**Kick-off: axle loading gantry**

Our customers are trailer axle plants. Their fitters move axles from pallet to assembly table with a hall crane, slowly and with strained backs. We will build an overhead gantry loading robot with its own pallet conveyor and lifting table. Each is made to order for one hall, about 10 a year. It is a middle-priced machine: sound, not lavish.

**The work**
- Axles: up to 150 kg and 2.5 m long. The tube is 70 to 75 mm, bare between 1.7 and 2.2 m across. Raised spring seats measure 1,500 mm over their outer faces.
- Pallets: 550 x 1,500 mm, 40 kg. Their cradles hold the axle's centre 800 mm above the surface they stand on.
- The conveyor holds two loaded pallets and carries them no higher than 400 mm.
- The table takes a pallet at 450 mm or lower and hands it over at 900 mm.
- Station centres are 4,325 mm apart. Axles lie across the line of travel at both.
- On the way, the axle must turn a quarter turn for inspection.
- One axle in 40 s, table stroke apart, set down within 5 mm. Two shifts.

**People**
- A fitter must also be able to lead it by hand, with no point faster than 250 mm/s.
- Loss of power or air must not drop an axle.
- ISO 10218 and EN 1570 apply.

**The hall**
- Dry, some oil mist, 5 to 40 °C. Clear height 8 m, concrete 250 mm thick.
- Floor area 10 x 4.5 m; the conveyor may run out at one side.
- Total mass under 4 t, no piece longer than 9 m.
- Supply: 380 V three-phase, 6 kW; air at 6 bar.

**Our means**
We have a general steel and machine shop, with outside suppliers for castings, forgings, gears, plastics, grinding, heat treatment and coating, and the usual catalogue houses.

# The design

## What has to move

I allow 550 kg on the lift axis: a 150 kg axle, about 125 kg of gripper and the mast with its swivel. With the carriage, 900 kg travels. The load cases are:

- lifting: 550 x 9.81 = 5.4 kN
- an end stop hit at 1 m/s: ½ x 900 x 1² = 450 J
- one clamp carrying the whole axle: 1.47 kN x 0.98 m = 1.44 kN·m at the swivel

## Where the carriage runs, and how

| Choice | Taken | Weighed against it | Why that loses |
|---|---|---|---|
| Runway | carriage between two beams | one beam, carriage on its side | 900 kg x 9.81 x 0.35 m = 3.1 kN·m of twist in the beam |
| Travel drive | rack and pinion | 40 mm ball screw | at 5.5 m it whirls below 400 rpm; 1 m/s at 40 mm lead needs 1,500 |
| Lift | one-piece mast | telescopic mast | a second set of guides, while the hall has height to spare |
| Grip | hooked jaws under the tube | friction jaws | 0.74 kN ÷ (2 x 0.2) = 1.8 kN per jaw just to hold, and a slip drops the axle |

## Runway and portals

Two portals stand 7.2 m apart. Each runway beam is 152 x 216 x 7.9 mm tube. With half the moving mass at mid-span it sags about 4.5 mm (4,415 N x 7,200³ ÷ 48EI, I ≈ 36 x 10⁶ mm⁴). The axle's share is under 1 mm, and the rest repeats, so the controller can correct it.

The end stop governs the feet. Two 50 mm absorbers, if they brake evenly, turn 450 J into about 9 kN, or 2.25 kN a post. At 2.8 m that is 6.3 kN·m, which gives 56 N/mm² in the 114 mm stub and about 19 kN on each M20 anchor. The anchors sit 170 mm deep, inside the 250 mm slab. What they hold there has to be worked out once the buyer gives the concrete's grade.

## Three driven axes

Both rack pinions have 24 teeth of module 3, so their radius is 36 mm.

| Axis | Needs | Motor and reducer give |
|---|---|---|
| Travel, 5,000 mm, 1 m/s | 900 kg x 1.3 m/s² = 1.2 kN | 1.25 kN rated; 1.5 kW, 10:1 |
| Lift, 1,000 mm, 0.4 m/s | 5.4 kN, 194 N·m | 6.2 kN rated; 3 kW, 25:1, reducer 650 N·m |
| Swivel, 90°, 45°/s | 140 kg·m² to speed in 0.5 s: 220 N·m | 230 N·m rated; 750 W, 200:1 |

Travel's motor could peak at 3.7 kN, which is 133 N·m at a reducer rated 95. Its amplifier's current is therefore limited to 95 N·m ÷ 36 mm = 2.6 kN. The swivel has 5% in hand on an estimated inertia; over 1 s it needs only 110 N·m, and the cycle has the time.

The mast runs in a fixed column on four blocks, 780 mm apart in height. The end absorbers stop the carriage at 9 kN ÷ 900 kg = 10 m/s². Fully lowered, the gripper and axle (about 270 kg) then load each lower block with 2.7 kN x 2.6 m ÷ 0.78 m ÷ 2 = 4.5 kN, and the mast adds under 2. The blocks are rated 38.7 kN.

The lift motor's brake gives 16 N·m against 194 ÷ 25 = 7.8. A separate air-released lock grips a 34.9 mm rod with 10 kN. With both ends taken as pinned, the rod, 1.75 m free at most, buckles at about 49 kN; peak drive and load push with 17. There is no counterbalance, as the motor carries the load within its rating.

The swivel turns in a crossed roller bearing. On its 178 mm pitch, the one-clamp case counts as 2 x 1.44 ÷ 0.178 = 16 kN, against a static rating of 135 kN.

## Holding an axle without air

Each clamp has a 63 mm cylinder: 3,117 mm² x 0.6 N/mm² = 1.87 kN. A crosshead and toggle links swing two hooked jaws under the tube and draw it up into a vee. The toggle presses each pad with 1.5 kN on a 75 mm tube and 2.0 kN on a 70 mm one. The upward pull is at least 2 x 1.5 x sin 41° = 2.0 kN, against 0.74 kN for half an axle. Pilot check valves trap the air if the supply fails. Locator pads, set to the spring seats, stop the axle sliding lengthwise, but only if the seats stand over 39 mm above the tube, which the buyer has to confirm.

The clamps hang 1,960 mm apart under an 89 mm square beam. Half an axle and its clamp bend it to about 18 N/mm² at the flange.

## Straight seats on beams too long to mill

Rails need straight seats, and a milling machine for 7.4 m beams would be idle at ten gantries a year. So flat bars are welded to runway and mast, the whole is straightened, and 0.5 mm is ground off the bars. Column walls stay as welded: the lift blocks sit on carriers shimmed from outside. Only the deck's block seats and the gripper flange are milled after welding.

## Conveyor and table

The conveyor is 7.15 m long. Pallets roll on 76 mm rollers under the runway and slide on plastic strips beyond it, at the same 352 mm height, which saves rollers where pallets only queue. Nothing drives them, though: at a friction of 0.2 a loaded one takes 190 x 9.81 x 0.2 = 0.37 kN to slide, so a pusher or more rollers must be added before release.

Scissor arms of 1,300 mm between pins lift the table from 390 to 1,050 mm. At the bottom the ram moves 1 mm for 6.7 mm of lift. Load and pallet (190 kg), with the top and half the arms (about 140 kg), ask 330 x 9.81 x 6.7 = 21.7 kN. At 120 bar a 50 mm ram would give 23.5 kN, only 8% in hand before friction, which can use that up. So the relief valve is set to 150 bar, within the ram's 180, for 1,963 mm² x 15 N/mm² = 29.4 kN. At 10 mm/s that takes 0.29 kW of the pump motor's 0.55.

If the table jams, its steel has to bear all of that:

- each inner arm, near the top and with the load all over the rollers: (6.5 kN x 0.71 m + 22.2 kN x 0.13 m) ÷ 2 = 3.8 kN·m, or about 240 N/mm². S235 would yield at 225, so the arms are S355, which yields at 345
- each ram lug: 14.7 kN x 98 mm = 1.44 kN·m, or 174 N/mm², also in S355
- each ram pin: 14.7 kN x 32.4 mm = 0.48 kN·m, or 311 N/mm². Plain C45 would yield at 305, so the pins are case-hardened 16MnCr5

## Pieces, materials and processes

At ten a year nothing repays a die or mould.

| Pieces | Material | Process and what it asks |
|---|---|---|
| Posts, beams, mast, hangers | S235 tube | sawn square, drilled, welded |
| Gussets, caps, brackets | S235 plate | laser cut flat shapes |
| Rail and rack seats | S235 flat | welded, then ground; 0.5 mm stock |
| Deck, gripper flange | S235 plate | milled after welding; 1.5 mm stock |
| Jaws, cheeks, links, drive plates | C45 | cut from plate; bores reamed or milled |
| Scissor arms, ram lugs | S355 plate | laser cut; lugs' pin bores reamed, arms' bush seats drilled and ground after welding |
| Pinions, ram pins | 16MnCr5 | turned, pinions hobbed; hardened, ground |
| Table axles, lock rod | hardened shaft steel | sawn, tapped where screwed |
| Vee rests, jaw pads | acetal | milled; cut from sheet |
| Table top, chain trays | S235 sheet, 3 mm | laser cut, folded |
| Handle bar | stainless 304 tube | sawn, polished |

Bought: rails, racks, gearmotors, swivel bearing, cylinders, absorbers, conveyor rollers, hydraulics and all electrics.

## Cables and hoses

One chain lies along the rear beam, bending at 150 mm radius. A second hangs in a loop before the column, at 170 mm. Power and encoder cables run unbroken from amplifier to motor; carriage and gripper signals pass through a box on the column. Gripper lines drop inside the mast and arch over to the beam, with slack for the quarter turn.

## Putting it up, and service

1. Level and anchor the posts; fit ties and end beams.
2. Shim and bolt the runway; fit rails, blocks and racks.
3. Set the carriage on its blocks.
4. Lower the mast in from above, which takes its top 6.5 m up, plus slings. Run its blocks down the rails to the column's openings, then shim and screw their carriers.
5. Push each pinion into mesh with jack screws.
6. Fit swivel, gripper beam, clamps and handle, then cabinet, chains and stations.

A cartridge greases blocks and racks. Two pins dropped into the base tracks prop the table for work underneath.

## Check against the brief

| Target | Verdict |
|---|---|
| 150 kg axle, 70 to 75 mm tube | met by calculation; grip to be tested |
| Stations 4,325 mm apart, quarter turn | met; travel 5,000 mm, swivel 90° |
| 40 s an axle | about 25 s by calculation; to be tested |
| Two shifts | not shown: at 40 s, 16 h make 1,440 axles; fatigue of the scissor arms' welds and the life of guides and drives have to be worked out before release |
| Set down within 5 mm | to be tested; spline play alone is 2.3 mm at the clamps (0.035 ÷ 15 x 980), and the model has no stops yet to place a pallet at either station; they must be added |
| Two loaded pallets, carried under 400 mm | room and height met: 7.15 m long, carried at 352 mm; moving them isn't, until the pusher or more rollers are added |
| Table 450 and 900 mm | heights met: 390 to 1,050 mm; lifting a loaded pallet from the bottom is to be tested, with 35% in hand before friction (29.4 ÷ 21.7) |
| 250 mm/s when led | amplifiers limit it safely, with enabling switches on the handle; to be tested |
| No drop without power or air | missed: brakes and trapped air hold it when a supply fails, but how long the air lasts is to be tested, and a cylinder that is itself vented lets go. Before release each clamp cylinder must get a rod lock that a spring closes and air opens only while the jaws move, and be tested vented under a full axle. The lock's own valve has to be worked out, and the room beside the beam, as a cylinder raised by its lock brings the pilot hoses into the hanger plate |
| ISO 10218, EN 1570 | designed to both, but for the rod locks, the interlock between carriage and raised table, and the fence or scanner, which isn't in the model and has to be settled with the buyer; to be assessed |
| 8 m height, 10 x 4.5 m floor | met: under 5.2 m in work, about 8.8 x 3.9 m |
| 4 t, 9 m pieces | met: 2.9 t estimated, perhaps 3.2 t; 7.4 m |
| 6 kW | motor ratings add to 5.8 kW, past 6 with losses if all ran full; the cycle asks 2.2 + 1.2 + 0.2 + 0.3 = 3.9 kW of work at most; input to be measured |
| Oil mist, 5 to 40 °C | not shown: the cabinet is bought as IP54, but its fan draws in hall air through a mat of no stated rating. An IP54 fan filter that holds back oil mist must be chosen, and the inside temperature in a 40 °C hall worked out with it |
| Middle price | not costed |

The model doesn't have the rod locks yet.

What I accept, or leave open:

- The table ends 790 mm from the runway's middle, so a centred pallet has 40 mm to spare.
- The column passes the rear rail ledge at 3.5 mm, less what welding and straightening take; that worst case has to be added up.
- An axle on the raised table stands higher than the handle, so the controller must keep the carriage away until the table is down. That interlock is still to be written.
- The rear beam's rail and rack seats are ground in one set-up and span 6.2 m together, so they need a slideway grinder with about 6.5 m of stroke.

design.py (build123d, millimetres) builds the pieces and their assembly, and ends with product, the parts list, where each made piece names the folder of its shop programs. Its other words: bodies: what moves as one, the first standing still; joins: how the copies of a body hold; joints: a tree, each at 0 in the pose drawn; loops: pins that close a linkage; couples: gears, screws, belts and cables; cables: drawn only; order: each copy with the way it comes from, and how far; show: about six seconds of the product at work; stands: false if it is held, hung or bolted down; mounted: what a wall, door or bench holds; carries: the load of its use; yearly: how many are made in a year; spec: the ratings, loads, sizes and flows of such a product; drives: what moves each axis; tools: tool points with their payload. Part 1 of 6:

FILE: design.py
"""Overhead gantry loading robot with its roller conveyor and scissor table.

X runs along the runway and Z up; the origin is on the floor under the middle of the left portal.
Sawn pieces lie along their own Z, plates on their own XY plane.
"""

import math
from collections import defaultdict, namedtuple

from build123d import *


EAST, WEST, BACK, FRONT, UP, DOWN = (1, 0, 0), (-1, 0, 0), (0, 1, 0), (0, -1, 0), (0, 0, 1), (0, 0, -1)
ON = (Align.CENTER, Align.CENTER, Align.MIN)
UNDER = (Align.CENTER, Align.CENTER, Align.MAX)
FROM_EDGE = (Align.CENTER, Align.MIN)
SIDES = (-1, 1)
Section = namedtuple("Section", "w h wall", defaults=[0])
Pipe = namedtuple("Pipe", "d wall")
Pin = namedtuple("Pin", "d grip head groove slot clip seat press")
Reducer = namedtuple("Reducer", "d pilot circle screw thread shoulder shaft core splines")
Motor = namedtuple("Motor", "frame pilot circle screw shaft stator brake encoder reducer gears adapter ratio")


def grid(a, b):
    return [(i * a / 2, j * b / 2) for i in SIDES for j in SIDES]


def row(pitch, count, middle=0):
    return [middle + pitch * (k - (count - 1) / 2) for k in range(count)]


def polar(radius, angle):
    return (radius * math.cos(math.radians(angle)), radius * math.sin(math.radians(angle)))


def ring(diameter, count, start=0):
    return [polar(diameter / 2, start + 360 * k / count) for k in range(count)]


# Stock sheet and plate; metric coarse threads and their clearance holes
SHIM, T2, T3, T5, T6, T8, T10, T13, T16, T19 = 1.52, 1.9, 3.04, 4.76, 6.35, 7.94, 9.53, 12.7, 15.88, 19.05
THREAD_PITCH = {4: 0.7, 5: 0.8, 6: 1, 8: 1.25, 10: 1.5, 12: 1.75, 16: 2, 20: 2.5}
TAP_DRILL = {4: 3.3, 5: 4.2, 6: 5, 8: 6.8, 10: 8.5, 12: 10.2, 16: 14}
CLEAR = {4: 4.5, 5: 5.5, 6: 6.6, 8: 9, 10: 11, 12: 13.5, 16: 17.5, 20: 22}
SINK_D = {4: 8.96, 6: 13.44}  # ISO 10642
DOWEL_D, DOWEL_SEAT, DOWEL_SLIP, DOWEL_L, VENT_D, LEAD_IN = 12, 11.97, 12.03, 28, 6, 0.5
SEAT_STOCK, FACED = 0.5, 1.5  # what is ground off a flat and milled off a plate after welding
EDGE_BREAK = 0.5  # ground off the open cut edges of pieces too large to tumble
# The sawn ends of long sections are deburred with a file, and are drawn square
WASHERS = {10: (20, 10.5, 2), 16: (30, 17, 3), 20: (37, 21, 3)}  # ISO 7089: outside, bore, thickness
NUTS, THIN_NUTS = {4: (7, 3.2), 12: (18, 10.8), 20: (30, 18)}, {12: (18, 6), 16: (24, 8)}  # ISO 4032, ISO 4035: flats, height
CLINCH_NUT, CLINCH_HOLE, CLINCH_SHANK = (7.9, 2), 5.4, 0.9

# Portals
SPAN, POST_SPACING, PORTAL_TOP, POST_Z = 7200, 3200, 2640, 210
POST, STUB = Section(165.1, 165.1, T10), Section(114.3, 114.3, T8)
END_BEAM, TIE, CLEAT = Section(165.1, 127, T8), Section(50.8, 76.2, T5), Section(63.5, 63.5, T8)
FOOT, FOOT_STRAP, ANCHORS, ANCHOR_HOLE = 230, (90, 300), grid(170, 170), 26
ANCHOR_L = {12: (140, 110), 20: (240, 170)}  # resin anchors: length, depth in the concrete
PACKER, FOOT_Z = 60, T10  # packs of 0 to 20 under each corner level a post
POST_TOP = PORTAL_TOP - END_BEAM.h
POST_GAP = POST_SPACING - POST.h
POST_FACE = (POST_SPACING + POST.h) / 2
END_BEAM_L = 2 * (POST_FACE + T3)  # shims fill the gaps at end caps and tie plates
KNEE_BOLTS, KNEE_GAUGE, KNEE_EDGE, CLEAT_L = row(90, 2), 36, 22, 140
NUT_PLATE = (126, 50)
TIE_Z, TIE_PLATE, TIE_BOLTS = 1360, (130, 150), grid(96, 114)
GUSSET = (190, 100)

# Runway
RUNWAY, RUNWAY_Y = Section(152.4, 215.9, T8), 350
RUNWAY_L = (SPAN + POST.w) / 2 - T6  # each beam is two lengths, butt welded, as the saw takes 6 m
RUNWAY_Z = PORTAL_TOP + T19 + SHIM + T10
RUNWAY_TOP, RUNWAY_INSIDE = RUNWAY_Z + RUNWAY.h, RUNWAY_Y - RUNWAY.w / 2
SEAT, SEAT_BOLTS = (410, 264), grid(320, 212)
PAD_SLOT, SEAT_SHIM_W = (28, 20), 76
SEAT_X = (SEAT[0] - POST.w) / 2

# Size 30 profile rail with flanged blocks
RAIL, RAIL_WAIST, RAIL_PITCH, RAIL_SINK = Section(28, 26), 20.5, 80, 12
BLOCK_H, BLOCK_W, BLOCK_L, BLOCK_STEEL, BLOCK_BODY, BLOCK_FLANGE, BLOCK_GAP = 42, 90, 97.4, 70, 58, 16, 6
BLOCK_SCREWS, BLOCK_PORT = grid(52, 72), (BLOCK_L / 2, 0, 33)

# Module 3 rack and pinion
MODULE, PINION_TEETH, RACK_TEETH, PRESSURE_ANGLE, BACKLASH = 3, 24, 106, 20, 0.1
TOOTH_PITCH, PINION_R = math.pi * MODULE, MODULE * PINION_TEETH / 2
RACK, RACK_LINE, RACK_GAUGE, RACK_SINK, RACK_SCREWS = 29, 26, 9, 9, row(125, 8)
RACK_L = RACK_TEETH * TOOTH_PITCH
FELT_TEETH, FELT_FACE, FELT_BORE, FELT_COLLAR = 18, 26, 12, 17
FELT_Y = PINION_R + MODULE * FELT_TEETH / 2
PINION_HUB_D, PINION_HUB, PINION_FACE, END_WASHER = 56, 14, 32, 52

# Servo drives: z runs from the reducer's face along its shaft, y away from the rack
SMALL_REDUCER = Reducer(115, 80, 100, 8, 16, 40, 32, 28, 6)  # splined output ISO 14, 6 x 28 x 32
LARGE_REDUCER = Reducer(142, 100, 122, 10, 22, 50, 40, 36, 8)  # ISO 14, 8 x 36 x 40
TRAVEL_MOTOR = Motor(130, 110, 145, 8, 22, 120, 45, 35, SMALL_REDUCER, 80, 60, 10)
LIFT_MOTOR = Motor(130, 110, 145, 8, 22, 165, 50, 35, LARGE_REDUCER, 120, 60, 25)
SWIVEL_MOTOR = Motor(80, 70, 90, 6, 19, 90, 38, 28, SMALL_REDUCER, 130, 45, 200)  # the loaded beam's 140 kg m2 come to 18 times the rotor's
MOTOR_FLANGE, MOTOR_THREAD, PLUG_D, PLUG_L, HUB_SCREW = 12, 16, 22, 26, (16.5, 5, 22)
SHOULDER_Z, SHAFT_END, SPLINE_W = 17, 62, 7
CORE_PLAY, FLANK_PLAY = 0.02, 0.07  # ISO 14 sliding fit: the shaft is d10 across a spline
MESH_Z = SHOULDER_Z + PINION_HUB + PINION_FACE / 2
FELT_Z = MESH_Z - FELT_FACE / 2
FELT_TIP = FELT_Z + FELT_FACE + 0.2
DRIVE_NOSE, DRIVE_EAR, DRIVE_FRONT, DRIVE_BACK = 64, 128, -10, 72
LIFT_DRIVE_FRONT = -8  # the lift drive plate's ears clear the welds of its lugs
LUG_X, LUG_SCREWS, LUG_BACK, TAB_SCREW = row(210, 2), (12, 50), 75, 38
TRAVEL_LUG, LIFT_LUG, LIFT_LUG_L = Section(25.4, 76.2), Section(25.4, 88.9), 100
TAB_SPAN = TAB_SCREW + T16 / 2

# Travel axis
MAST_X, TRAVEL = 1800, (-1000, 4000)
LEDGE, LEDGE_L, LEDGE_X, LEDGE_TOP = Section(76.2, T19 - SEAT_STOCK), 6000, 3350, 2710
LEDGE_Y = RUNWAY_INSIDE - LEDGE.w / 2
TRAVEL_RAIL_Y, TRAVEL_RAIL_HOLES, TRAVEL_BLOCKS = 222, 73, row(500, 2)
STOP, STOP_H, STOP_SCREWS = Section(50.8, 50.8), 96, row(26, 2)
STOP_X, STOP_Y, STOP_AXIS, STRIKER = LEDGE_L / 2 - 26, 235, BLOCK_H + 29, (56, 40)
ABSORBER_D, ABSORBER_PITCH, ABSORBER_L, ABSORBER_STROKE, ABSORBER_ROD = 33, 1.5, 130, 50, 10
ABSORBER_BUTTON, ABSORBER_NUT = (25, 10), (41, 7)
DECK_X, DECK_W, DECK_Z = (-325, 425), 536, LEDGE_TOP + BLOCK_H - FACED
DECK_TOP, DECK_SEAT_X, DECK_SEAT_Y, DECK_SEAT_R = DECK_Z + T16, 205, (168, 274), 25  # the blocks' seats run from this x out to the ends
TRAVEL_SEAT, TRAVEL_SEAT_L, TRAVEL_RACKS = Section(25.4, T13 - SEAT_STOCK), 5990, row(RACK_L, 6)
TRAVEL_PINION = (280, 260, RUNWAY_TOP + TRAVEL_SEAT.h + RACK / 2)
TRAVEL_RACK_X = MAST_X + TRAVEL_PINION[0] + 159 * TOOTH_PITCH
TRAVEL_RACK_Y = TRAVEL_PINION[1] + PINION_R + RACK_LINE
TRAVEL_LUG_L = TRAVEL_PINION[2] + MESH_Z - T16 - DECK_TOP
SENSOR_D, SENSOR_L, SENSOR_GAP, DOG = 12, 70, 2, (60, 18)  # M12 x 1 inductive switches
TRAVEL_SENSOR_X, SWITCH_BRACKET_Y, TRAVEL_TRACKS = -195, 240, row(27, 3, 55)
GREASE_X, GREASE_HOLE, BLOCK_RISERS, FELT_RISER, FEED_RISER = 235, 8, [(185, 0), (185, 60)], (200, 140), (249, -140)
GREASE_RISERS = [(side * x, y) for side in SIDES for x, y in (*BLOCK_RISERS, FELT_RISER, FEED_RISER)]
LUBRICATOR, LUBRICATOR_X, CARTRIDGE = (100, 100, 60), 370, (80, 165)

# Mast and guide column
MAST, MAST_L, LIFT = Section(152.4, 228.6, T6), 2540, (-800, 200)  # on the lift buffers the pendant is still 200 over the floor (ISO 13854)
MAST_FLANGE, MAST_SCREWS, MAST_OPENING = 250, grid(210, 150) + grid(210, 210), (130, 200)
RAIL_STRIP, LIFT_RAIL_HOLES, LIFT_RAIL_Z, LIFT_BLOCKS = Section(38.1, T13 - SEAT_STOCK), 26, 3400, (2700, 3480)
LIFT_SEAT, LIFT_SEAT_L, LIFT_RACKS, LIFT_RACK_X = Section(50.8, T19 - SEAT_STOCK), 1990, row(RACK_L, 2), -41
LIFT_PINION = (LIFT_RACK_X + RACK / 2, 208, 3680)
LIFT_RACK_Y, LIFT_RACK_Z = LIFT_PINION[1] - PINION_R - RACK_LINE, LIFT_PINION[2] + 10 * TOOTH_PITCH
COLUMN_Z, COLUMN_H, COLUMN_FRONT = 2610, 1310, -132
COLUMN_TOP = COLUMN_Z + COLUMN_H
COLUMN_HALF = MAST.w / 2 + RAIL_STRIP.h + BLOCK_H + SHIM + T13
COLUMN_BACK = LIFT_PINION[1] + LUG_BACK - LIFT_LUG.h
WINDOW, WINDOW_AT, DRIVE_NOTCH = (140, 310), (-40, 3255), 166
CARRIER, CARRIER_L, CARRIER_BOSS, CARRIER_WINDOW, CARRIER_SCREWS = Section(76.2, 25.4), 160, 94, (100, 82), grid(48, 134)
CARRIER_STEP, BLOCK_FEEDS = T13 + 2 * SHIM, (2795, 3385)  # the heights at which the blocks' grease lines pass the wall
BUFFER_BLOCK_L, BUFFER_DROP, LIFT_BUFFER = 80, 40, (50, 50, 10, 28)  # buffer: diameter, height, thread, stud
LIFT_SENSOR_Z, LIFT_TRACKS = 3720, row(27, 3, 62)
LOCK, LOCK_Z, LOCK_SCREWS, LOCK_AXIS = (90, 110, 60), 3230, grid(64, 80), 25
LOCK_ROD_D, LOCK_ROD_L, LOCK_ROD_HOLE = 34.925, 1930, 46
LOCK_Y = COLUMN_FRONT - T6 - T13 - LOCK_AXIS
JUNCTION_BOX, JUNCTION_AT = (110, 380, 90), (-130, 3660)
HOSE_EXIT, SMALL_GROMMET, LARGE_GROMMET = (-70, 2340), (32, 26), (70, 62)  # grommets: hole, bore
HAND_HOLE, HAND_HOLES = 50, row(72, 2, 2558)  # behind the swivel motor's plugs

# Cable chains and ducts
CHAIN_D, CHAIN_HOLE, TRAVEL_CHAIN_R, LIFT_CHAIN_R = 48, 60, 150, 170
TRAY, TRAY_L, TRAY_Y = Section(76, 38, T3), 1560, 376
TRAY_GAP, CHAIN_END, CHAIN_END_L, CHAIN_SCREWS = 130, (90, 54, 6.5), 22, ring(75, 2)
CHAIN_Z = RUNWAY_TOP + T3 + CHAIN_D / 2 + 1
CHAIN_ANCHOR_X, CHAIN_BEND_X, CHAIN_ARM_X = 3300, 4600, 100
LIFT_CHAIN_Y, LIFT_CHAIN_LOW, LIFT_CHAIN_Z = -255, 3455, 3900
DUCT, DUCT_Z, DUCT_BEND, DUCT_LIP, DUCT_BARB = Section(75, 50, 1), (1060, 2930), 75, 4, 0.4
DUCT_SCREWS, DUCT_GAUGE = (1200, 1850, 2470), 27
DUCT_FIXINGS = [(POST_SPACING / 2 - DUCT_GAUGE, z) for z in DUCT_SCREWS] + [(RUNWAY_Y - DUCT_GAUGE, RUNWAY_Z + RUNWAY.h / 2)]
DUCT_X, DUCT_LEVEL = -POST.w / 2 - DUCT.h / 2, PORTAL_TOP - END_BEAM.h / 2

# Swivel: z runs down from the top of the upper disc
DISC_D, FLANGE_D, BEAM_TOP, SWIVEL = 480, 390, 2200, (0, 90)
BEARING_BORE, BEARING_D, BEARING_W, BEARING_PITCH, BEARING_SINK = 115, 240, 28, 178, 8.6
INNER_SCREWS, OUTER_SCREWS = ring(139, 12), ring(217, 12)
RECESS, RELIEF, RELIEF_D = 2, 3.5, 192
BEARING_Z = T16 - RECESS
HUB_BOSS, HUB_STEP, HUB_D, HUB_PILOT = 60, 160, 238, 100
HUB_SPIGOT_Z, HUB_SEAT_Z, HUB_FLANGE_Z, HUB_FACE_Z, HUB_END_Z = 30, BEARING_Z + BEARING_W, 45, 63, 71
HUB_SCREWS = [polar(105, turn + side * angle) for turn in (0, 180) for side in SIDES for angle in (25, 50)]
HUB_DOWEL, DOWEL_SLOT, PILOT_PLAY, FLANGE_TIES = (105, 0), 3, 0.04, ring(330, 4, 45)
FLANGE_SEAT_D, FLANGE_T = 244, T16 - FACED
SWIVEL_LUG, SWIVEL_LUG_L, SWIVEL_LUG_AT, SWIVEL_OVERRUN = Section(31.75, 31.75), 40, (165, 90), 3  # at: radius and angle
SWIVEL_STOP, SWIVEL_STOP_L, SWIVEL_STOP_SCREWS, SWIVEL_STOP_AXIS = Section(25.4, 38.1), 70, [(-21, 0), (21, 0)], 23
SWIVEL_STOP_SINK = (18, 11)  # DIN 974 counterbore: diameter, depth
SWIVEL_BUFFER = (40, 40, 8, 23)
DISC_TOP = BEAM_TOP + FLANGE_T + HUB_FACE_Z
MAST_Z = DISC_TOP + T16
MAST_TOP = MAST_Z + MAST_L

# Gripper beam and handle
BEAM, BEAM_L = Section(88.9, 88.9, T5), 2850
BEAM_Z = BEAM_TOP - BEAM.h / 2
HANDLE, HANDLE_X, HANDLE_Z, HANDLE_BEND, BAR_L = Pipe(31.75, 3.2), 365, 1340, 76, 2400
CLAMP, CLAMP_L, CLAMP_BORE, CLAMP_SET, CLAMP_TAPS = Section(50.8, 50.8), 90, 32, row(44, 2), row(74, 2)
HANDLE_Y, BUTTONS_Y = BEAM_L / 2 + T5 + CLAMP.w / 2, row(BAR_L / 3, 4)
VALVE_Y, VALVE_Z, VALVE_BRACKET, VALVE_BRACKET_Z = 650, 1985, (100, 300), 1880
VALVE, VALVE_L, VALVE_SCREWS, VALVE_OUTLETS, FITTING_H = (67, 35, 22), 169, [(-11, -13), (11, -13)], row(22.5, 2), 21
TERMINAL, TERMINAL_Y = (60, 100, 40), -840
BUTTON_BOX, CONTROL_BOX, PENDANT, PENDANT_TILT = (44, 58, 28), (290, 58, 45), (300, 58, 55), 7
PENDANT_TOP = 40
GAUGE, GAUGE_RISE, GAUGE_STEM, GAUGE_REACH, GAUGE_FITTING_L = (68, 28), 66, (13.16, 14), 70, 30  # stem G1/4
SOCKET_H, STEM_WAYS = 3, row(10, 2)
EAR = 8  # from an electrical unit's body to its fixing screw

# Clamps: the origin is the middle of the cylinder's front face, the jaws swing in x and z
# They grip an axle on its tube of 70 to 75, which seats in the vee at 45 to 37 of the stroke
CRADLE_H, PART_Z, GRIP_STROKE = 800, -231, 37  # its pallet's cradles hold it this high over rollers or table, so the pendant clears them by 195
UNIT_X, UNIT_Y, UNIT_Z = 85, 980, 1908
HANGER, STRAP, STRAP_SCREWS = Section(63.5, 63.5, T6), (136, 142), grid(104, 112)
HANGER_L = BEAM_TOP - BEAM.h - T13 - UNIT_Z
HEAD, HEAD_X, CHEEK_SCREWS = Section(76.2, T19), (-125, 62), row(96, 2)
AIR_BORE = 63  # piston diameter
AIR_STROKE = 50  # stroke
AIR_E = 75  # end caps' width and height
AIR_BODY = 171  # length from front to rear mounting face, L8 + stroke
AIR_CAP = 40.5  # length of each end cap
AIR_TG = 56.5  # spacing of the four screws, both ends
AIR_RT = 8  # thread of those screws
AIR_BG = 16  # depth of their holes
AIR_B = 45  # centring collar diameter d11, both ends
AIR_L2 = 27  # front collar height
AIR_VA = 4  # rear collar height
AIR_ROD = 20  # rod diameter
AIR_WH = 37  # front face to the rod's shoulder, drawn in
AIR_KK = 16  # rod thread
AIR_PITCH = 1.5  # its pitch
AIR_AM = 32  # its length
AIR_SW = 17  # rod's spanner flats
AIR_PORT = 16.66  # outside diameter of the port's thread
AIR_SCREWS = grid(AIR_TG, AIR_TG)  # ISO 15552
AIR_PORTS, REED = (AIR_CAP / 2, AIR_BODY - AIR_CAP / 2), (9, 5.2, 28)
REEDS_Z, CHECK_VALVE_D, PILOT_PORT = [(AIR_BODY + AIR_STROKE) / 2 - stroke for stroke in (41, 0)], 15, 13  # gripping, open
CROSSHEAD, CROSSHEAD_L, CROSSHEAD_PIN = Section(25.4, 23.8), 76, 22
CROSSHEAD_Z, CROSSHEAD_BORE = -AIR_WH - CROSSHEAD.h / 2, 16.5
PIVOT, JAW_T, JAW_CRANK, LINK_L, LINK_W = (65, -158), 25.4, (33, 44), 77.5, 26
JAW_OUTLINE = [(-21, 12), (24, 62), (51, 52), (44, 26), (21, -4), (10, -72), (-40, -120), (-52, -113), (-18, -79)]  # shut, about its pivot
JAW_ROUND, PAD, PAD_SCREWS, PAD_SINK = 9, (34, 25, T6), [(-10, 0), (10, 0)], 0.5
PAD_SEAT = Plane((-38, -99, JAW_T / 2), x_dir=(1, 1, 0), z_dir=(-1, 1, 0))
CHEEK_HALF, CHEEK_WAIST, CHEEK_DEPTH, CHEEK_EYE = 88, -108, 181, (0, -100)
REST_W, REST_TOP, REST_APEX, REST_FOOT, REST_SENSOR_Y = 56, -138, -188, -204, 26
REST_SCREWS, PART_SWITCH_Z = [(-16, -160), (16, -160)], REST_APEX - 3
LOCATOR, LOCATOR_L, LOCATOR_AT = (50, 18), 190, (0, -130)  # the pads are set to the axle's spring seats, and keep it from sliding lengthwise
PIN_PLAY, END_PLAY, PIN_HEAD, PIN_TIP = 0.04, 0.3, 4, 3
PIVOT_PIN = Pin(16, HEAD.w + 2 * T10 + END_PLAY, 22, 15.2, 1.1, 1, 9, 0.035)
LINK_PIN = Pin(12, JAW_T + 2 * T6 + 3 * END_PLAY, 17, 11.5, 1.1, 1, 6, 0.03)
PIVOT_BUSH, LINK_BUSH = (16, 22, 25), (12, 16, 20)
SPACER_D, SPACER_BORE, SPACER_L = 25, 16.5, (HEAD.w - JAW_T) / 2 - END_PLAY

# Cabinet
CABINET, CABINET_H, CABINET_X, CABINET_Z = Section(600, 230, T2), 800, -495, 1540
CABINET_Y = POST_FACE
MOUTH, MOUTH_RIM, DOOR_DEPTH, DOOR_GAP, GASKET, GASKET_SQUEEZE = (560, 760), 13, 18, 2, 12, 2
HINGE_AT, HINGES_Z, HINGE_D, HINGE_L, HINGE_PIN, DOOR_SWING = (308, -242), row(600, 2), 12, 30, 6, 100
DOOR_LOCKS, LOCK_HOLE = [(-255, z) for z in row(500, 2)], 22
CONTROLS = {"Main switch": -130, "Stop button": -40, "Touch panel": 90, "Mode switch": -210, "Guard socket": -280}  # their heights in the left wall
CONTROLS_Y, PANEL_HOLE = 115, 22.3
CABINET_ARM, CABINET_BOLTS, ARM_BOLTS, PANEL = Section(63.5, T13), grid(500, 700), row(80, 2), (550, 750)
ARM_X, ARM_Z = (CABINET_X - 275, 65), row(700, 2, CABINET_Z)
BUNDLE_ENTRY, MAINS_ENTRY, LAMP_AT = (200, 82), (-220, 82), (170, 122)
GEAR = {  # width, height, depth; places on the panel
    "Servo amplifier": ((90, 200, 170), [(x, 170) for x in row(110, 3, 90)]),
    "Contactor": ((55, 90, 95), [(x, 220) for x in row(75, 2, -150)]),
    "Braking resistor": ((260, 50, 40), [(80, 333)]),
    "Motor starter": ((45, 90, 110), [(-250, 220)]),
    "Fuse holder": ((36, 80, 70), [(-70, -30)]),
    "Mains terminal": ((50, 60, 58), [(-220, -230)]),
    "Breaker": ((54, 90, 75), [(-210, 30)]),
    "Power supply": ((60, 125, 115), [(-130, 30)]),
    "Safety controller": ((90, 100, 115), [(-135, -180)]),
    "Controller": ((150, 100, 80), [(0, -180)]),
}
EARTH_AT, STRIP_INSET, STEM_L, PLUG_BODY, PLUG_NECK, COUPLING = (-160, -300), 12, 40, 70, 60, (22, 55)
DOOR_STUD, FLOOR_STUD, POST_STUD, TOOTHED_WASHER = (250, -330), (265, -40), (-40, 1080), 0.5
GLAND_D, GLAND_HOLE, GLAND_THREAD, MAINS_D = 25, 25.3, 9, 13
FAN, FAN_AT, FAN_OPENING, FAN_SCREWS = (120, 120, 25), (0, -160), 114, grid(105, 105)
OUTLET, OUTLET_AT, OUTLET_OPENING = (150, 150, 20), (-120, 290), 125
LAMP_BASE, LAMP_TIER, LAMP_CAP = 150, (70, 60), 14
AIR_UNIT, AIR_UNIT_Z = (70, 80, 70), 810

# Roller conveyor
CONVEYOR_X, CONVEYOR_Y, CONVEYOR_Z, CONVEYOR_GAP = 915, -1700, 306, 600
SIDE_CHANNEL, SIDE_L, ROLLER_PITCH, ROLLER_D, ROLLER_RISE, AXLE_HOLE = Section(101.6, 50.8, T5), 3250, 125, 76, 8, 12.5
UPPER_ROLLERS, SPINDLE_D = row(ROLLER_PITCH, 26, SIDE_L / 2), 12
LEG, LEG_Z, LEGS_Y, LOWER_Z = Section(50.8, 50.8, 3.2), 60, (-1660, -100, 1300, 2000, 3700, 5400), 110
LEG_L, LOWER_L = CONVEYOR_Z - SIDE_CHANNEL.w / 2 - LEG_Z, LEGS_Y[1] - LEGS_Y[0] - LEG.w
LEG_ACCESS, LOWER_ROLLERS = 18, row(ROLLER_PITCH, 12, LOWER_L / 2)
FOOT_LUG = 65  # the right feet, but for the nearest, are anchored this far out
CROSS_BAR, CROSS_BARS, CROSS_BAR_RISE = Section(50.8, T19), (625, 1125), 18
SLIDE_Y, SLIDE_L, SLIDE_RISE = CONVEYOR_Y + SIDE_L, 3900, 7.5
SLIDE_BARS, SIDE_GUIDE, WEAR_STRIP, WEAR_STRIPS = row(630, 7), Section(50.8, 38.1, 3.2), Section(90, 10), row(500, 2)
END_PLATE_LIP, END_PLATE_SCREWS = (590, 55), grid(CONVEYOR_GAP + SIDE_CHANNEL.h + T5, 60)

# Scissor table
TABLE_X, TABLE_Y, TABLE_ANGLE = 5240, -310, 34
TRACK, TRACK_L, TRACK_HALF, TRACK_PIVOT = Section(88.9, 38.1, T6), 1500, 350, 80
ARM_L, ARM_W, OUTER_ARM, INNER_ARM = 1300, 70, 280, 228  # the last two: to their outer faces, which leaves finger gaps of 30 (EN 1570)
AXLE_D, AXLE_BORE, SLEEVE, TRACK_ROLLER_D, AXLE_WASHER = 34.925, 35, Pipe(50.8, 4), 75.5, 47
ARM_BUSH, ARM_BUSH_FLANGE, ROLLER_BUSH, AXLE_SPACER = (35, 39, 16), (47, 2), (35, 39, 30), Pipe(44.45, 4)  # ISO 3547
AXLE_SPACER_L = TRACK_ROLLER_L = (TRACK_HALF - TRACK.wall - OUTER_ARM - ARM_BUSH_FLANGE[1]) / 2 - END_PLAY
LONG_SPACER_L = AXLE_SPACER_L + OUTER_ARM - INNER_ARM
FOOT_LUGS = INNER_ARM + ARM_BUSH_FLANGE[1] + END_PLAY  # they carry the fixed pivot right beside its arms
PROP_PIN, PROP_KNOB, PROP_GAUGE, PROP_HOLE = (16, 88), (22, 30), 22, 16.5
PROP_IN_USE, PROP_STOWED = 1125, 1430  # along the base track: dropped in behind the rollers, the pins hold the top 985 high
RAM_BEAM, RAM_LUG, RAM_LUG_W, RAM_OFFSET, RAM_ARM = Section(63.5, 63.5), 98, 56, 290, 590
BASE_TIE, TIE_SCREWS, BASE_TIES = Section(50.8, 38.1), row(26, 2), (20, TRACK_L - 20)
RAM_TIE, RAM_TIE_PLATE, RAM_TIE_SCREWS = Section(50.8, 76.2), (72, 160), grid(44, 124)
RAM_TIE_AT = TRACK_PIVOT + RAM_OFFSET + RAM_LUG + RAM_TIE.h / 2
PIVOT_TIE_PLATE, PIVOT_TIE_SCREWS, AXLE_PASSAGE = (120, 72), grid(44, 44), 36
PLATED_TIE_HALF = TRACK_HALF - TRACK.wall - T13
PLATED_TIE_SCREWS = [(x, middle + z) for middle, screws in ((TRACK_PIVOT, PIVOT_TIE_SCREWS), (RAM_TIE_AT, RAM_TIE_SCREWS)) for x, z in screws]
TABLE_BRACKET, TABLE_BRACKET_X, TABLE_SWITCH_RISE = (36, 42), 180, 23  # on the ram tie
FLOOR_TAB, FLOOR_TABS, GUIDE_STUDS = (50, 60), (700, 880), ring(84, 2, 45)
ELBOW, ELBOW_OUTLET = (22, 26), (0, -24, 15)
PACK_AT, PACK_STUDS, PACK_AXIS, PACK_BLOCK = (7700, 1850), [(0, -105), (0, 105)], 95, (70, 150, 175)  # it stands behind the far right post
PACK_MOTOR, PACK_TANK, PACK_ENTRY, PACK_PORTS = (158, 250), (150, 200), (-170, 0, 195), [(x, -75, 40) for x in row(36, 2)]  # IEC 80
RAM_STROKE = 150  # stroke
RAM_BORE = 50  # bore
RAM_ROD = 30  # rod diameter
RAM_CLOSED = 355  # from pin to pin, closed
RAM_TUBE = 60  # tube's outside diameter
RAM_PIN = 25  # pin diameter
RAM_EYE = 50  # eye's or fork's outside diameter
RAM_EYE_W = 30  # width of the eye or fork, along the pin
RAM_NECK = 29  # from a pin to the shoulder behind it
RAM_BASE = 22  # thickness of the base
RAM_PISTON = 40  # length of the piston
RAM_GLAND = 73  # length of the gland that guides the rod
RAM_PORT = 16.7  # port thread's outside diameter
RAM_PORTS, RAM_BOSS = (55, 241), RAM_TUBE / 2 + 10
RAM_FORK, RAM_SPACER = RAM_TUBE + 4, Pipe(31.75, 3.2)  # the barrel swings between the lugs
RAM_SPACER_L = (RAM_FORK - RAM_EYE_W - 1) / 2
EYE_PIN = Pin(RAM_PIN, RAM_FORK + 2 * T16 + END_PLAY, 31, 23.9, 1.3, 1.2, 15, 0.04)
BEARER, BEARER_L, BEARERS = Section(57.15, 57.15, 3.2), 700, row(470, 4)
TOP, TOP_L = Section(720, BEARER.h + T3, T3), 2200
GUIDE_PIN, GUIDE_TIP, GUIDE_FOOT, GUIDE_PINS = (38.1, 170), (22, 70), 90, grid(500, 2080)
FLOOR_STRIP, FLOOR_STRIP_L, FLOOR_STRIPS, STRIP_STUDS = Section(63.5, T6), 2500, [(x, 60) for x in row(820, 2)], row(2400, 2)


# ---------------------------------------------------------------- sections and holes


def tube_section(size):
    with BuildSketch() as section:
        RectangleRounded(size.w, size.h, 2 * size.wall)
        RectangleRounded(size.w - 2 * size.wall, size.h - 2 * size.wall, size.wall, mode=Mode.SUBTRACT)
    return section.sketch


def channel_section(size, folded=False):
    """The web's back lies on the x axis; folded sheet has an inside radius of its thickness."""
    with BuildSketch() as section:
        Rectangle(size.w, size.h, align=FROM_EDGE)
        with Locations((0, size.wall)):
            Rectangle(size.w - 2 * size.wall, size.h, align=FROM_EDGE, mode=Mode.SUBTRACT)
        if folded:
            fillet(section.vertices().group_by(Axis.Y)[1], size.wall)
            fillet(section.vertices().group_by(Axis.Y)[0], 2 * size.wall)
    return section.sketch


def ring_section(outside, inside):
    with BuildSketch() as section:
        Circle(outside / 2)
        Circle(inside / 2, mode=Mode.SUBTRACT)
    return section.sketch


def outline(corners, plane=Plane.XY):
    if sum(a[0] * b[1] - a[1] * b[0] for a, b in zip(corners, corners[1:] + corners[:1])) < 0:
        corners = corners[::-1]
    with BuildSketch(plane) as section:
        Polygon(*corners, align=None)
    return section.sketch


def pierce(spots, d):
    """Holes along z, right through the piece that is being built."""
    with Locations(*spots):
        Hole(d / 2)


def drill(spots, way, d, depth):
    with Locations(*[Plane(spot, z_dir=way).location for spot in spots]):
        Cylinder(d / 2, depth, align=ON, mode=Mode.SUBTRACT)


def tap_blind(spots, way, d, depth):
    drill(spots, way, d, depth)
    drill(spots, way, TAP_DRILL[d], depth + 3 * THREAD_PITCH[d])


def break_outline(plate, windows=False):
    """Breaks the cut edge round both faces of the plate that is being built."""
    low, *_, high = plate.faces().sort_by(Axis.Z)
    chamfer([edge for face in (low, high) for edge in (face if windows else face.outer_wire()).edges()], EDGE_BREAK)


def break_lips(profile):
    """Breaks the long edges on the +y side of what is being built: a folded channel's flanges, or a flat's ground face."""
    chamfer(profile.edges().filter_by(Axis.Z).group_by(Axis.Y)[-1], EDGE_BREAK)


def slotted_shim(size, thickness, bolts, d):
    """A pack of leaves, picked to thickness on site; its slots open toward -y, so that it slides in past loosened bolts."""
    # The pack is drawn as one leaf
    with BuildPart() as part:
        with BuildSketch():
            RectangleRounded(*size, 3)
            for x, y in bolts:
                SlotCenterPoint((x, y - size[1]), (x, y), d, mode=Mode.SUBTRACT)
        extrude(amount=thickness)
    return part.part


# ---------------------------------------------------------------- portals


def make_foot_plate():
    with BuildPart() as part:
        with BuildSketch():
            RectangleRounded(FOOT, FOOT, 10)
        extrude(amount=T19)
        break_outline(part)
        pierce(ANCHORS, ANCHOR_HOLE)
    return part.part


def make_foot_packer():
    return slotted_shim((PACKER, PACKER), FOOT_Z, [(0, 0)], CLEAR[20])


def make_foot_strap():
    with BuildPart() as part:
        with BuildSketch() as plan:
            Rectangle(*FOOT_STRAP, align=FROM_EDGE)
            fillet(plan.vertices().group_by(Axis.Y)[-1], 10)
        extrude(amount=T10)
    return part.part


def make_foot_stub():
    with BuildPart() as part:
        extrude(tube_section(STUB), POST_Z - T13 - T19 - FOOT_Z)
    return part.part


def make_post_base():
    with BuildPart() as part:
        with BuildSketch():
            RectangleRounded(POST.w, POST.h, 2 * POST.wall)
        extrude(amount=T13)
        Hole(10)  # vents the stub
    return part.part


def make_post():
    """Its +y face looks at the other post of the portal."""
    with BuildPart() as part:
        extrude(tube_section(POST), POST_TOP - POST_Z)
        for side in SIDES:
            drill([(x, side * POST.h / 2, POST_TOP - KNEE_GAUGE - POST_Z) for x in KNEE_BOLTS], (0, -side, 0), CLEAR[12], POST.wall)
        drill([(x, POST.h / 2, TIE_Z - POST_Z + z) for x, z in TIE_BOLTS], FRONT, 8, POST.wall)
    return part.part


def make_cabinet_post():
    """The far left post also carries the cabinet, the duct and the air service unit."""
    with BuildPart() as part:
        add(make_post())
        drill([(x, -POST.h / 2, z - POST_Z) for x in ARM_BOLTS for z in ARM_Z], BACK, 8, POST.wall)
        drill([(-POST_STUD[0], -POST.h / 2, POST_STUD[1] - POST_Z)], BACK, 4, POST.wall)
        drill([(POST.w / 2, DUCT_GAUGE, z - POST_Z) for z in DUCT_SCREWS], WEST, 6, POST.wall)
        drill([(POST.w / 2, y, AIR_UNIT_Z - POST_Z) for y in row(AIR_UNIT[1] + 2 * EAR, 2)], WEST, 4, POST.wall)
    return part.part


def make_end_beam():
    with BuildPart() as part:
        extrude(tube_section(END_BEAM), END_BEAM_L / 2, both=True)
        drill([(x, -END_BEAM.h / 2, z) for x in KNEE_BOLTS for z in row(POST_GAP - 2 * KNEE_GAUGE, 2)], BACK, CLEAR[12], END_BEAM.wall)
    return part.part


def make_nut_plate():
    """Welded inside post and end beam, whose walls are too thin for M12."""
    with BuildPart() as part:
        with BuildSketch():
            RectangleRounded(*NUT_PLATE, 4)
        extrude(amount=T16)
        pierce([(x, 0) for x in KNEE_BOLTS], 12)
    return part.part


def make_end_cap():
    """Shuts the end beam and laps over the post; the origin is the middle of its top edge."""
    with BuildPart() as part:
        with BuildSketch():
            RectangleRounded(END_BEAM.w, END_BEAM.h + KNEE_GAUGE + KNEE_EDGE, 6, align=(Align.CENTER, Align.MAX))
        extrude(amount=T10)
        pierce([(x, -END_BEAM.h - KNEE_GAUGE) for x in KNEE_BOLTS], CLEAR[12])
    return part.part


def make_knee_shim():
    return slotted_shim((CLEAT_L, 2 * KNEE_EDGE), T3, [(x, 0) for x in KNEE_BOLTS], CLEAR[12])


def make_knee_cleat():
    with BuildPart() as part:
        extrude(
            outline([(0, 0), (CLEAT.w, 0), (CLEAT.w, CLEAT.wall), (CLEAT.wall, CLEAT.wall), (CLEAT.wall, CLEAT.h), (0, CLEAT.h)]),
            CLEAT_L / 2,
            both=True,
        )
        drill([(KNEE_GAUGE, 0, z) for z in KNEE_BOLTS], BACK, CLEAR[12], CLEAT.wall)
        drill([(0, KNEE_GAUGE, z) for z in KNEE_BOLTS], EAST, CLEAR[12], CLEAT.wall)
    return part.part


def make_tie():
    with BuildPart() as part:
        extrude(tube_section(TIE), POST_GAP / 2 - T10 - T3, both=True)
    return part.part


def make_tie_plate():
    with BuildPart() as part:
        with BuildSketch():
            RectangleRounded(*TIE_PLATE, 6)
        extrude(amount=T10)
        pierce(TIE_BOLTS + [(0, 0)], CLEAR[8])
    return part.part


def make_tie_shim():
    return slotted_shim(TIE_PLATE, T3, TIE_BOLTS[1::2], CLEAR[8])


def make_gusset():
    with BuildPart() as part:
        extrude(outline([(15, 0), (GUSSET[0], 0), (GUSSET[0], 15), (20, GUSSET[1]), (0, GUSSET[1]), (0, 15)]), T10)
    return part.part


# ---------------------------------------------------------------- runway


def make_runway_seat():
    with BuildPart() as part:
        with BuildSketch():
            RectangleRounded(*SEAT, 8)
        extrude(amount=T19)
        break_outline(part)
        pierce(SEAT_BOLTS, 16)
    return part.part


def make_runway_shim():
    """One lies under each edge of a pad: together they set the beam's height and roll."""
    return slotted_shim((SEAT[0], SEAT_SHIM_W), SHIM, [(x, y + (SEAT[1] - SEAT_SHIM_W) / 2) for x, y in SEAT_BOLTS[::2]], CLEAR[16])


def make_runway_pad():
    """Its slots take up the span between the portals, and let the front beam be set parallel to the rear one."""
    with BuildPart() as part:
        with BuildSketch():
            RectangleRounded(*SEAT, 8)
            with Locations(*SEAT_BOLTS):
                SlotOverall(*PAD_SLOT, mode=Mode.SUBTRACT)
        extrude(amount=T10)
        break_outline(part)
    return part.part


def make_runway_beam():
    with BuildPart() as part:
        extrude(tube_section(RUNWAY), RUNWAY_L)
    return part.part


def make_runway_cap():
    with BuildPart() as part:
        with BuildSketch():
            RectangleRounded(RUNWAY.w, RUNWAY.h, 2 * RUNWAY.wall)
        extrude(amount=T6)
        pierce([(-DUCT_GAUGE, 0)], 6)  # vents the beam; one also holds the duct
    return part.part


def make_rail_ledge():
    # The beam is too long for the mill: it is straightened to 0.4 after welding, and its seats are slideway ground
    with BuildPart() as part:
        Box(LEDGE.w, LEDGE.h, LEDGE_L)
        break_lips(part)
        drill([(TRAVEL_RAIL_Y - LEDGE_Y, LEDGE.h / 2, z) for z in row(RAIL_PITCH, TRAVEL_RAIL_HOLES)], FRONT, 8, LEDGE.h)
        drill([(STOP_Y - LEDGE_Y, LEDGE.h / 2, side * STOP_X + z) for side in SIDES for z in STOP_SCREWS], FRONT, CLEAR[10], LEDGE.h)
    return part.part


def make_travel_rack_seat():
    """Ground in the same set-up as the rear ledge, so that rack and rail run parallel."""
    with BuildPart() as part:
        Box(TRAVEL_SEAT.w, TRAVEL_SEAT.h, TRAVEL_SEAT_L)
        break_lips(part)
        drill([(0, TRAVEL_SEAT.h / 2, rack + z) for rack in TRAVEL_RACKS for z in RACK_SCREWS], FRONT, 8, TRAVEL_SEAT.h)
    return part.part


def make_stop_block():
    with BuildPart() as part:
        Box(STOP.w, STOP.h, STOP_H, align=ON)
        tap_blind([(x, 0, 0) for x in STOP_SCREWS], UP, 10, 20)
        drill([(-STOP.w / 2, 0, STOP_AXIS)], EAST, ABSORBER_D, STOP.w)
    return part.part


def make_striker():
    with BuildPart() as part:
        Box(*STRIKER, T19, align=(*FROM_EDGE, Align.MIN))
    return part.part


def make_switch_dog():
    with BuildPart() as part:
        with BuildSketch():
            RectangleRounded(*DOG, 2)
        extrude(amount=T5)
    return part.part


def make_chain_tray():
    with BuildPart() as part:
        extrude(channel_section(TRAY, folded=True), TRAY_L / 2, both=True)
        break_lips(part)
    return part.part


def make_chain_anchor():
    """Stands on the rear beam between the trays; the fixed end of the travel chain lies at its origin."""
    with BuildPart() as part:
        with BuildSketch():
            Circle(CHAIN_END[0] / 2)
            Rectangle(CHAIN_END[0], CHAIN_Z - RUNWAY_TOP, align=(Align.CENTER, Align.MAX))
            with Locations((0, RUNWAY_TOP - CHAIN_Z)):
                Rectangle(CHAIN_END[0], CHAIN_END[0], align=FROM_EDGE, mode=Mode.INTERSECT)
            SlotCenterPoint((0, -CHAIN_HOLE / 2), (0, 0), CHAIN_HOLE, mode=Mode.SUBTRACT)
        extrude(amount=T10)
        pierce(CHAIN_SCREWS, 5)
    return part.part


# ---------------------------------------------------------------- carriage


def make_deck():
    """The four blocks' seats are milled into its underside after welding."""
    with BuildPart() as part:
        with BuildSketch():
            with Locations((sum(DECK_X) / 2, 0)):
                RectangleRounded(DECK_X[1] - DECK_X[0], DECK_W, 6)
            with Locations((0, COLUMN_FRONT - T6 - 0.1)):
                Rectangle(2 * COLUMN_HALF + 0.2, COLUMN_BACK - COLUMN_FRONT + T6 + 0.2, align=FROM_EDGE, mode=Mode.SUBTRACT)
        extrude(amount=T16)
        break_outline(part)
        with BuildSketch():
            with GridLocations(2 * DECK_SEAT_X + DECK_W, sum(DECK_SEAT_Y), 2, 2):
                RectangleRounded(DECK_W, DECK_SEAT_Y[1] - DECK_SEAT_Y[0], DECK_SEAT_R)
        extrude(amount=FACED, mode=Mode.SUBTRACT)
        pierce([(block + x, side * TRAVEL_RAIL_Y + y) for block in TRAVEL_BLOCKS for side in SIDES for x, y in BLOCK_SCREWS], CLEAR[10])
        pierce([(0, LOCK_Y)], LOCK_ROD_HOLE)
        pierce(grid(2 * GREASE_X, BUTTON_BOX[1] + 2 * EAR) + [(LUBRICATOR_X, y) for y in row(LUBRICATOR[1] + 2 * EAR, 2)], 4)
        pierce(GREASE_RISERS, GREASE_HOLE)
    return part.part


def make_column_side():
    """x lies across the runway, y up."""
    with BuildPart() as part:
        with BuildSketch():
            with Locations((COLUMN_FRONT, 0)):
                Rectangle(COLUMN_BACK - T13 - COLUMN_FRONT, COLUMN_H, align=Align.MIN)
            with Locations((WINDOW_AT[0], WINDOW_AT[1] - COLUMN_Z)):
                RectangleRounded(*WINDOW, 20, mode=Mode.SUBTRACT)
            with Locations((LIFT_PINION[1], LIFT_PINION[2] - COLUMN_Z)):
                RectangleRounded(DRIVE_NOTCH, DRIVE_NOTCH, 10, mode=Mode.SUBTRACT)
            with Locations(*[(0, block - COLUMN_Z) for block in LIFT_BLOCKS]):
                RectangleRounded(*CARRIER_WINDOW, 4, mode=Mode.SUBTRACT)
        extrude(amount=T13)
        break_outline(part, windows=True)
        pierce([(y, block + z - COLUMN_Z) for block in LIFT_BLOCKS for z, y in CARRIER_SCREWS], 10)
        pierce([(0, BLOCK_FEEDS[0] - COLUMN_Z)], GREASE_HOLE)
        pierce([(y, LIFT_SENSOR_Z - COLUMN_Z) for y in LIFT_TRACKS], SENSOR_D)
    return part.part


def make_block_carrier():
    """Its boss reaches through the column's wall to a guide block; its ears are shimmed and screwed to the wall from outside."""
    with BuildPart() as part:
        Box(CARRIER.w, CARRIER_BOSS, CARRIER_STEP, align=ON)
        with Locations((0, 0, CARRIER_STEP)):
            Box(CARRIER.w, CARRIER_L, CARRIER.h - CARRIER_STEP, align=ON)
        pierce(BLOCK_SCREWS, CLEAR[10])
        pierce(CARRIER_SCREWS, CLEAR[12])  # wide, so that the block finds its own place on the rail
    return part.part


def make_block_shim():
    """One under each ear of a carrier takes up what the welded column strays."""
    return slotted_shim((CARRIER.w, 32), SHIM, [(x, 0) for x, _ in CARRIER_SCREWS[::2]], CLEAR[10])


def make_column_front():
    with BuildPart() as part:
        Box(2 * COLUMN_HALF, COLUMN_H, T6, align=(*FROM_EDGE, Align.MIN))
        break_outline(part)
    return part.part


def make_column_back():
    """It carries the lift drive on two lugs, and is as thick as the sides"""
    with BuildPart() as part:
        with BuildSketch():
            Rectangle(2 * COLUMN_HALF, COLUMN_H, align=FROM_EDGE)
            with Locations((-DRIVE_NOTCH / 2, LIFT_PINION[2] - COLUMN_Z)):
                RectangleRounded(2 * COLUMN_HALF, DRIVE_NOTCH, 10, align=(Align.MIN, Align.CENTER), mode=Mode.SUBTRACT)
        extrude(amount=T13)
        break_outline(part)
        pierce([(JUNCTION_AT[0] + 15, z) for z in row(JUNCTION_BOX[1] + 2 * EAR, 2, JUNCTION_AT[1] - COLUMN_Z)], 4)
    return part.part


def make_buffer_block():
    with BuildPart() as part:
        Box(STOP.w, STOP.h, BUFFER_BLOCK_L, align=UNDER)
        tap_blind([(0, 0, 0)], DOWN, LIFT_BUFFER[2], LIFT_BUFFER[3] + 3)
    return part.part


def make_lock_pad():
    with BuildPart() as part:
        with BuildSketch():
            RectangleRounded(LOCK[0] + 10, LOCK[1] + 10, 5)
        extrude(amount=T13)
        pierce(LOCK_SCREWS, 8)
    return part.part


def make_switch_bracket():
    with BuildPart() as part:
        Box(40, TRAVEL_TRACKS[-1] + 20, T6, align=(*FROM_EDGE, Align.MIN))
        pierce([(0, y) for y in TRAVEL_TRACKS], SENSOR_D)
    return part.part


def make_chain_arm():
    """Takes the moving end of the travel chain, which lies at its origin."""
    with BuildPart() as part:
        with BuildSketch():
            Circle(CHAIN_END[0] / 2)
            Rectangle(TRAY_Y - COLUMN_BACK, CHAIN_END[0], align=(Align.MAX, Align.CENTER))
        extrude(amount=T10)
        Hole(CHAIN_HOLE / 2)
        pierce(CHAIN_SCREWS, 5)
    return part.part


def make_chain_bracket():
    """Takes the fixed end of the lift chain, which lies at its origin."""
    with BuildPart() as part:
        root = COLUMN_FRONT - T6 - LIFT_CHAIN_Y
        extrude(outline([(-45, -45), (45, -45), (135, root), (30, root), (-45, 45)]), T10)
        Hole(CHAIN_HOLE / 2)
        pierce(CHAIN_SCREWS, 5)
    return part.part


def drive_lug(size, length):
    with BuildPart() as part:
        with Locations((0, LUG_BACK, 0)):
            Box(size.w, size.h, length, align=(Align.CENTER, Align.MAX, Align.MIN))
        tap_blind([(0, y, 0) for y in LUG_SCREWS], UP, 10, 18)
        tap_blind([(0, LUG_BACK, TAB_SCREW)], FRONT, 8, 18)
    return part.part


def make_travel_lug():
    return drive_lug(TRAVEL_LUG, TRAVEL_LUG_L)


def make_lift_lug():
    return drive_lug(LIFT_LUG, LIFT_LUG_L)


def make_jack_tab():
    with BuildPart() as part:
        with BuildSketch():
            with Locations((TAB_SPAN / 2, 0)):
                RectangleRounded(TAB_SPAN + 26, 25, 3)
        extrude(amount=T10)
        pierce([(0, 0)], 8)
        pierce([(TAB_SPAN, 0)], CLEAR[8])
    return part.part


def reducer_screws(reducer):
    return ring(reducer.circle, 4, 45)


def drive_plate(reducer, front):
    """Its slots let the jack screws push the pinion into mesh."""
    with BuildPart() as part:
        half = [(DRIVE_NOSE, -DRIVE_NOSE), (DRIVE_NOSE, front), (DRIVE_EAR, front), (DRIVE_EAR, DRIVE_BACK)]
        with BuildSketch() as plan:
            add(outline(half + [(-x, y) for x, y in half[::-1]]))
            fillet(plan.vertices(), 8)
            with Locations(*[(x, y) for x in LUG_X for y in LUG_SCREWS]):
                SlotCenterToCenter(4, 11.5, rotation=90, mode=Mode.SUBTRACT)
        extrude(amount=T16)
        Hole(reducer.pilot / 2)
        chamfer(part.edges().filter_by(GeomType.CIRCLE).group_by(SortBy.RADIUS)[-1].sort_by(Axis.Z)[0], LEAD_IN)
        pierce(reducer_screws(reducer), CLEAR[reducer.screw])
        pierce([(0, FELT_Y)], 10)
    return part.part


def make_drive_plate():
    return drive_plate(SMALL_REDUCER, DRIVE_FRONT)


def make_lift_drive_plate():
    return drive_plate(LARGE_REDUCER, LIFT_DRIVE_FRONT)

def spline_section(reducer, core_play=0, flank_play=0):
    """The hub's straight-sided profile, which centres on its core; the shaft's is smaller by the two plays."""
    with BuildSketch() as section:
        Circle((reducer.core - core_play) / 2)
        with PolarLocations(0, reducer.splines):
            Rectangle(reducer.shaft / 2 + 0.1, SPLINE_W - flank_play, align=(Align.MIN, Align.CENTER))
    return section.sketch


def gear_section(teeth):
    """Involute teeth, the first one on +x."""
    pressure, pitch = math.radians(PRESSURE_ANGLE), MODULE * teeth / 2
    root, base, tip = pitch - 1.25 * MODULE, pitch * math.cos(pressure), pitch + MODULE

    def flank(radius, side):
        here = math.acos(min(1, base / radius))
        return polar(radius, side * math.degrees((TOOTH_PITCH / 2 - BACKLASH) / (2 * pitch) + math.tan(pressure) - pressure - math.tan(here) + here))

    with BuildSketch() as tooth:
        with BuildLine():
            for side in SIDES:
                Line((0, 0), flank(base, side))
                ThreePointArc(*[flank(radius, side) for radius in (base, pitch, tip)])
            ThreePointArc(*[flank(tip, side) for side in (-1, 0, 1)])
        make_face()
    with BuildSketch() as section:
        Circle(root)
        with PolarLocations(0, teeth):
            add(tooth.sketch)
    return section.sketch


def pinion(reducer):
    with BuildPart() as part:
        extrude(Pos(0, 0, PINION_HUB) * gear_section(PINION_TEETH), PINION_FACE)
        Cylinder(PINION_HUB_D / 2, PINION_HUB, align=ON)
        Cone(reducer.core / 2 + LEAD_IN, reducer.core / 2 - LEAD_IN, 2 * LEAD_IN, align=ON, mode=Mode.SUBTRACT)
        extrude(spline_section(reducer), PINION_HUB + PINION_FACE, mode=Mode.SUBTRACT)
    return part.part


def make_pinion():
    return pinion(SMALL_REDUCER)


def make_lift_pinion():
    return pinion(LARGE_REDUCER)


def make_pinion_washer():
    with BuildPart() as part:
        extrude(ring_section(END_WASHER, CLEAR[12]), T6)
    return part.part


# ---------------------------------------------------------------- mast and swivel


def make_mast():
    with BuildPart() as part:
        extrude(tube_section(MAST), MAST_L)
        drill([(-MAST.w / 2, HOSE_EXIT[0], HOSE_EXIT[1] - MAST_Z)], EAST, SMALL_GROMMET[0], MAST.wall)
        drill([(0, MAST.h / 2, z - MAST_Z) for z in HAND_HOLES], FRONT, HAND_HOLE, MAST.wall)
    return part.part


def make_mast_flange():
    with BuildPart() as part:
        with BuildSketch():
            RectangleRounded(MAST_FLANGE, MAST_FLANGE, 8)
            RectangleRounded(*MAST_OPENING, 12, mode=Mode.SUBTRACT)
        extrude(amount=T16)
        pierce(MAST_SCREWS, CLEAR[12])
    return part.part


def make_mast_head():
    """Lands on the column's buffers, and carries the lock rod and the lift chain."""
    with BuildPart() as part:
        half, nose = LIFT_CHAIN_R + 45, LIFT_CHAIN_Y - 45
        with BuildSketch() as plan:
            add(
                outline([(-half, -45), (-90, -130), (-30, LOCK_Y - 30), (half - 90, nose), (half, nose), (half, 45), (90, 130), (-90, 130), (-half, 45)])
            )
            fillet(plan.vertices(), 15)
        extrude(amount=T16)
        break_outline(part)
        Hole(LARGE_GROMMET[0] / 2)
        pierce([(LIFT_CHAIN_R, LIFT_CHAIN_Y)], CHAIN_HOLE)
        pierce([(LIFT_CHAIN_R + x, LIFT_CHAIN_Y + y) for x, y in CHAIN_SCREWS], 5)
        pierce([(0, LOCK_Y)], CLEAR[12])
    return part.part


def make_rail_strip():
    """Both strips and the rack's seat are ground parallel on the welded and straightened mast."""
    with BuildPart() as part:
        Box(RAIL_STRIP.w, RAIL_STRIP.h, RAIL_PITCH * LIFT_RAIL_HOLES)
        break_lips(part)
        drill([(0, RAIL_STRIP.h / 2, z) for z in row(RAIL_PITCH, LIFT_RAIL_HOLES)], FRONT, 8, RAIL_STRIP.h)
    return part.part
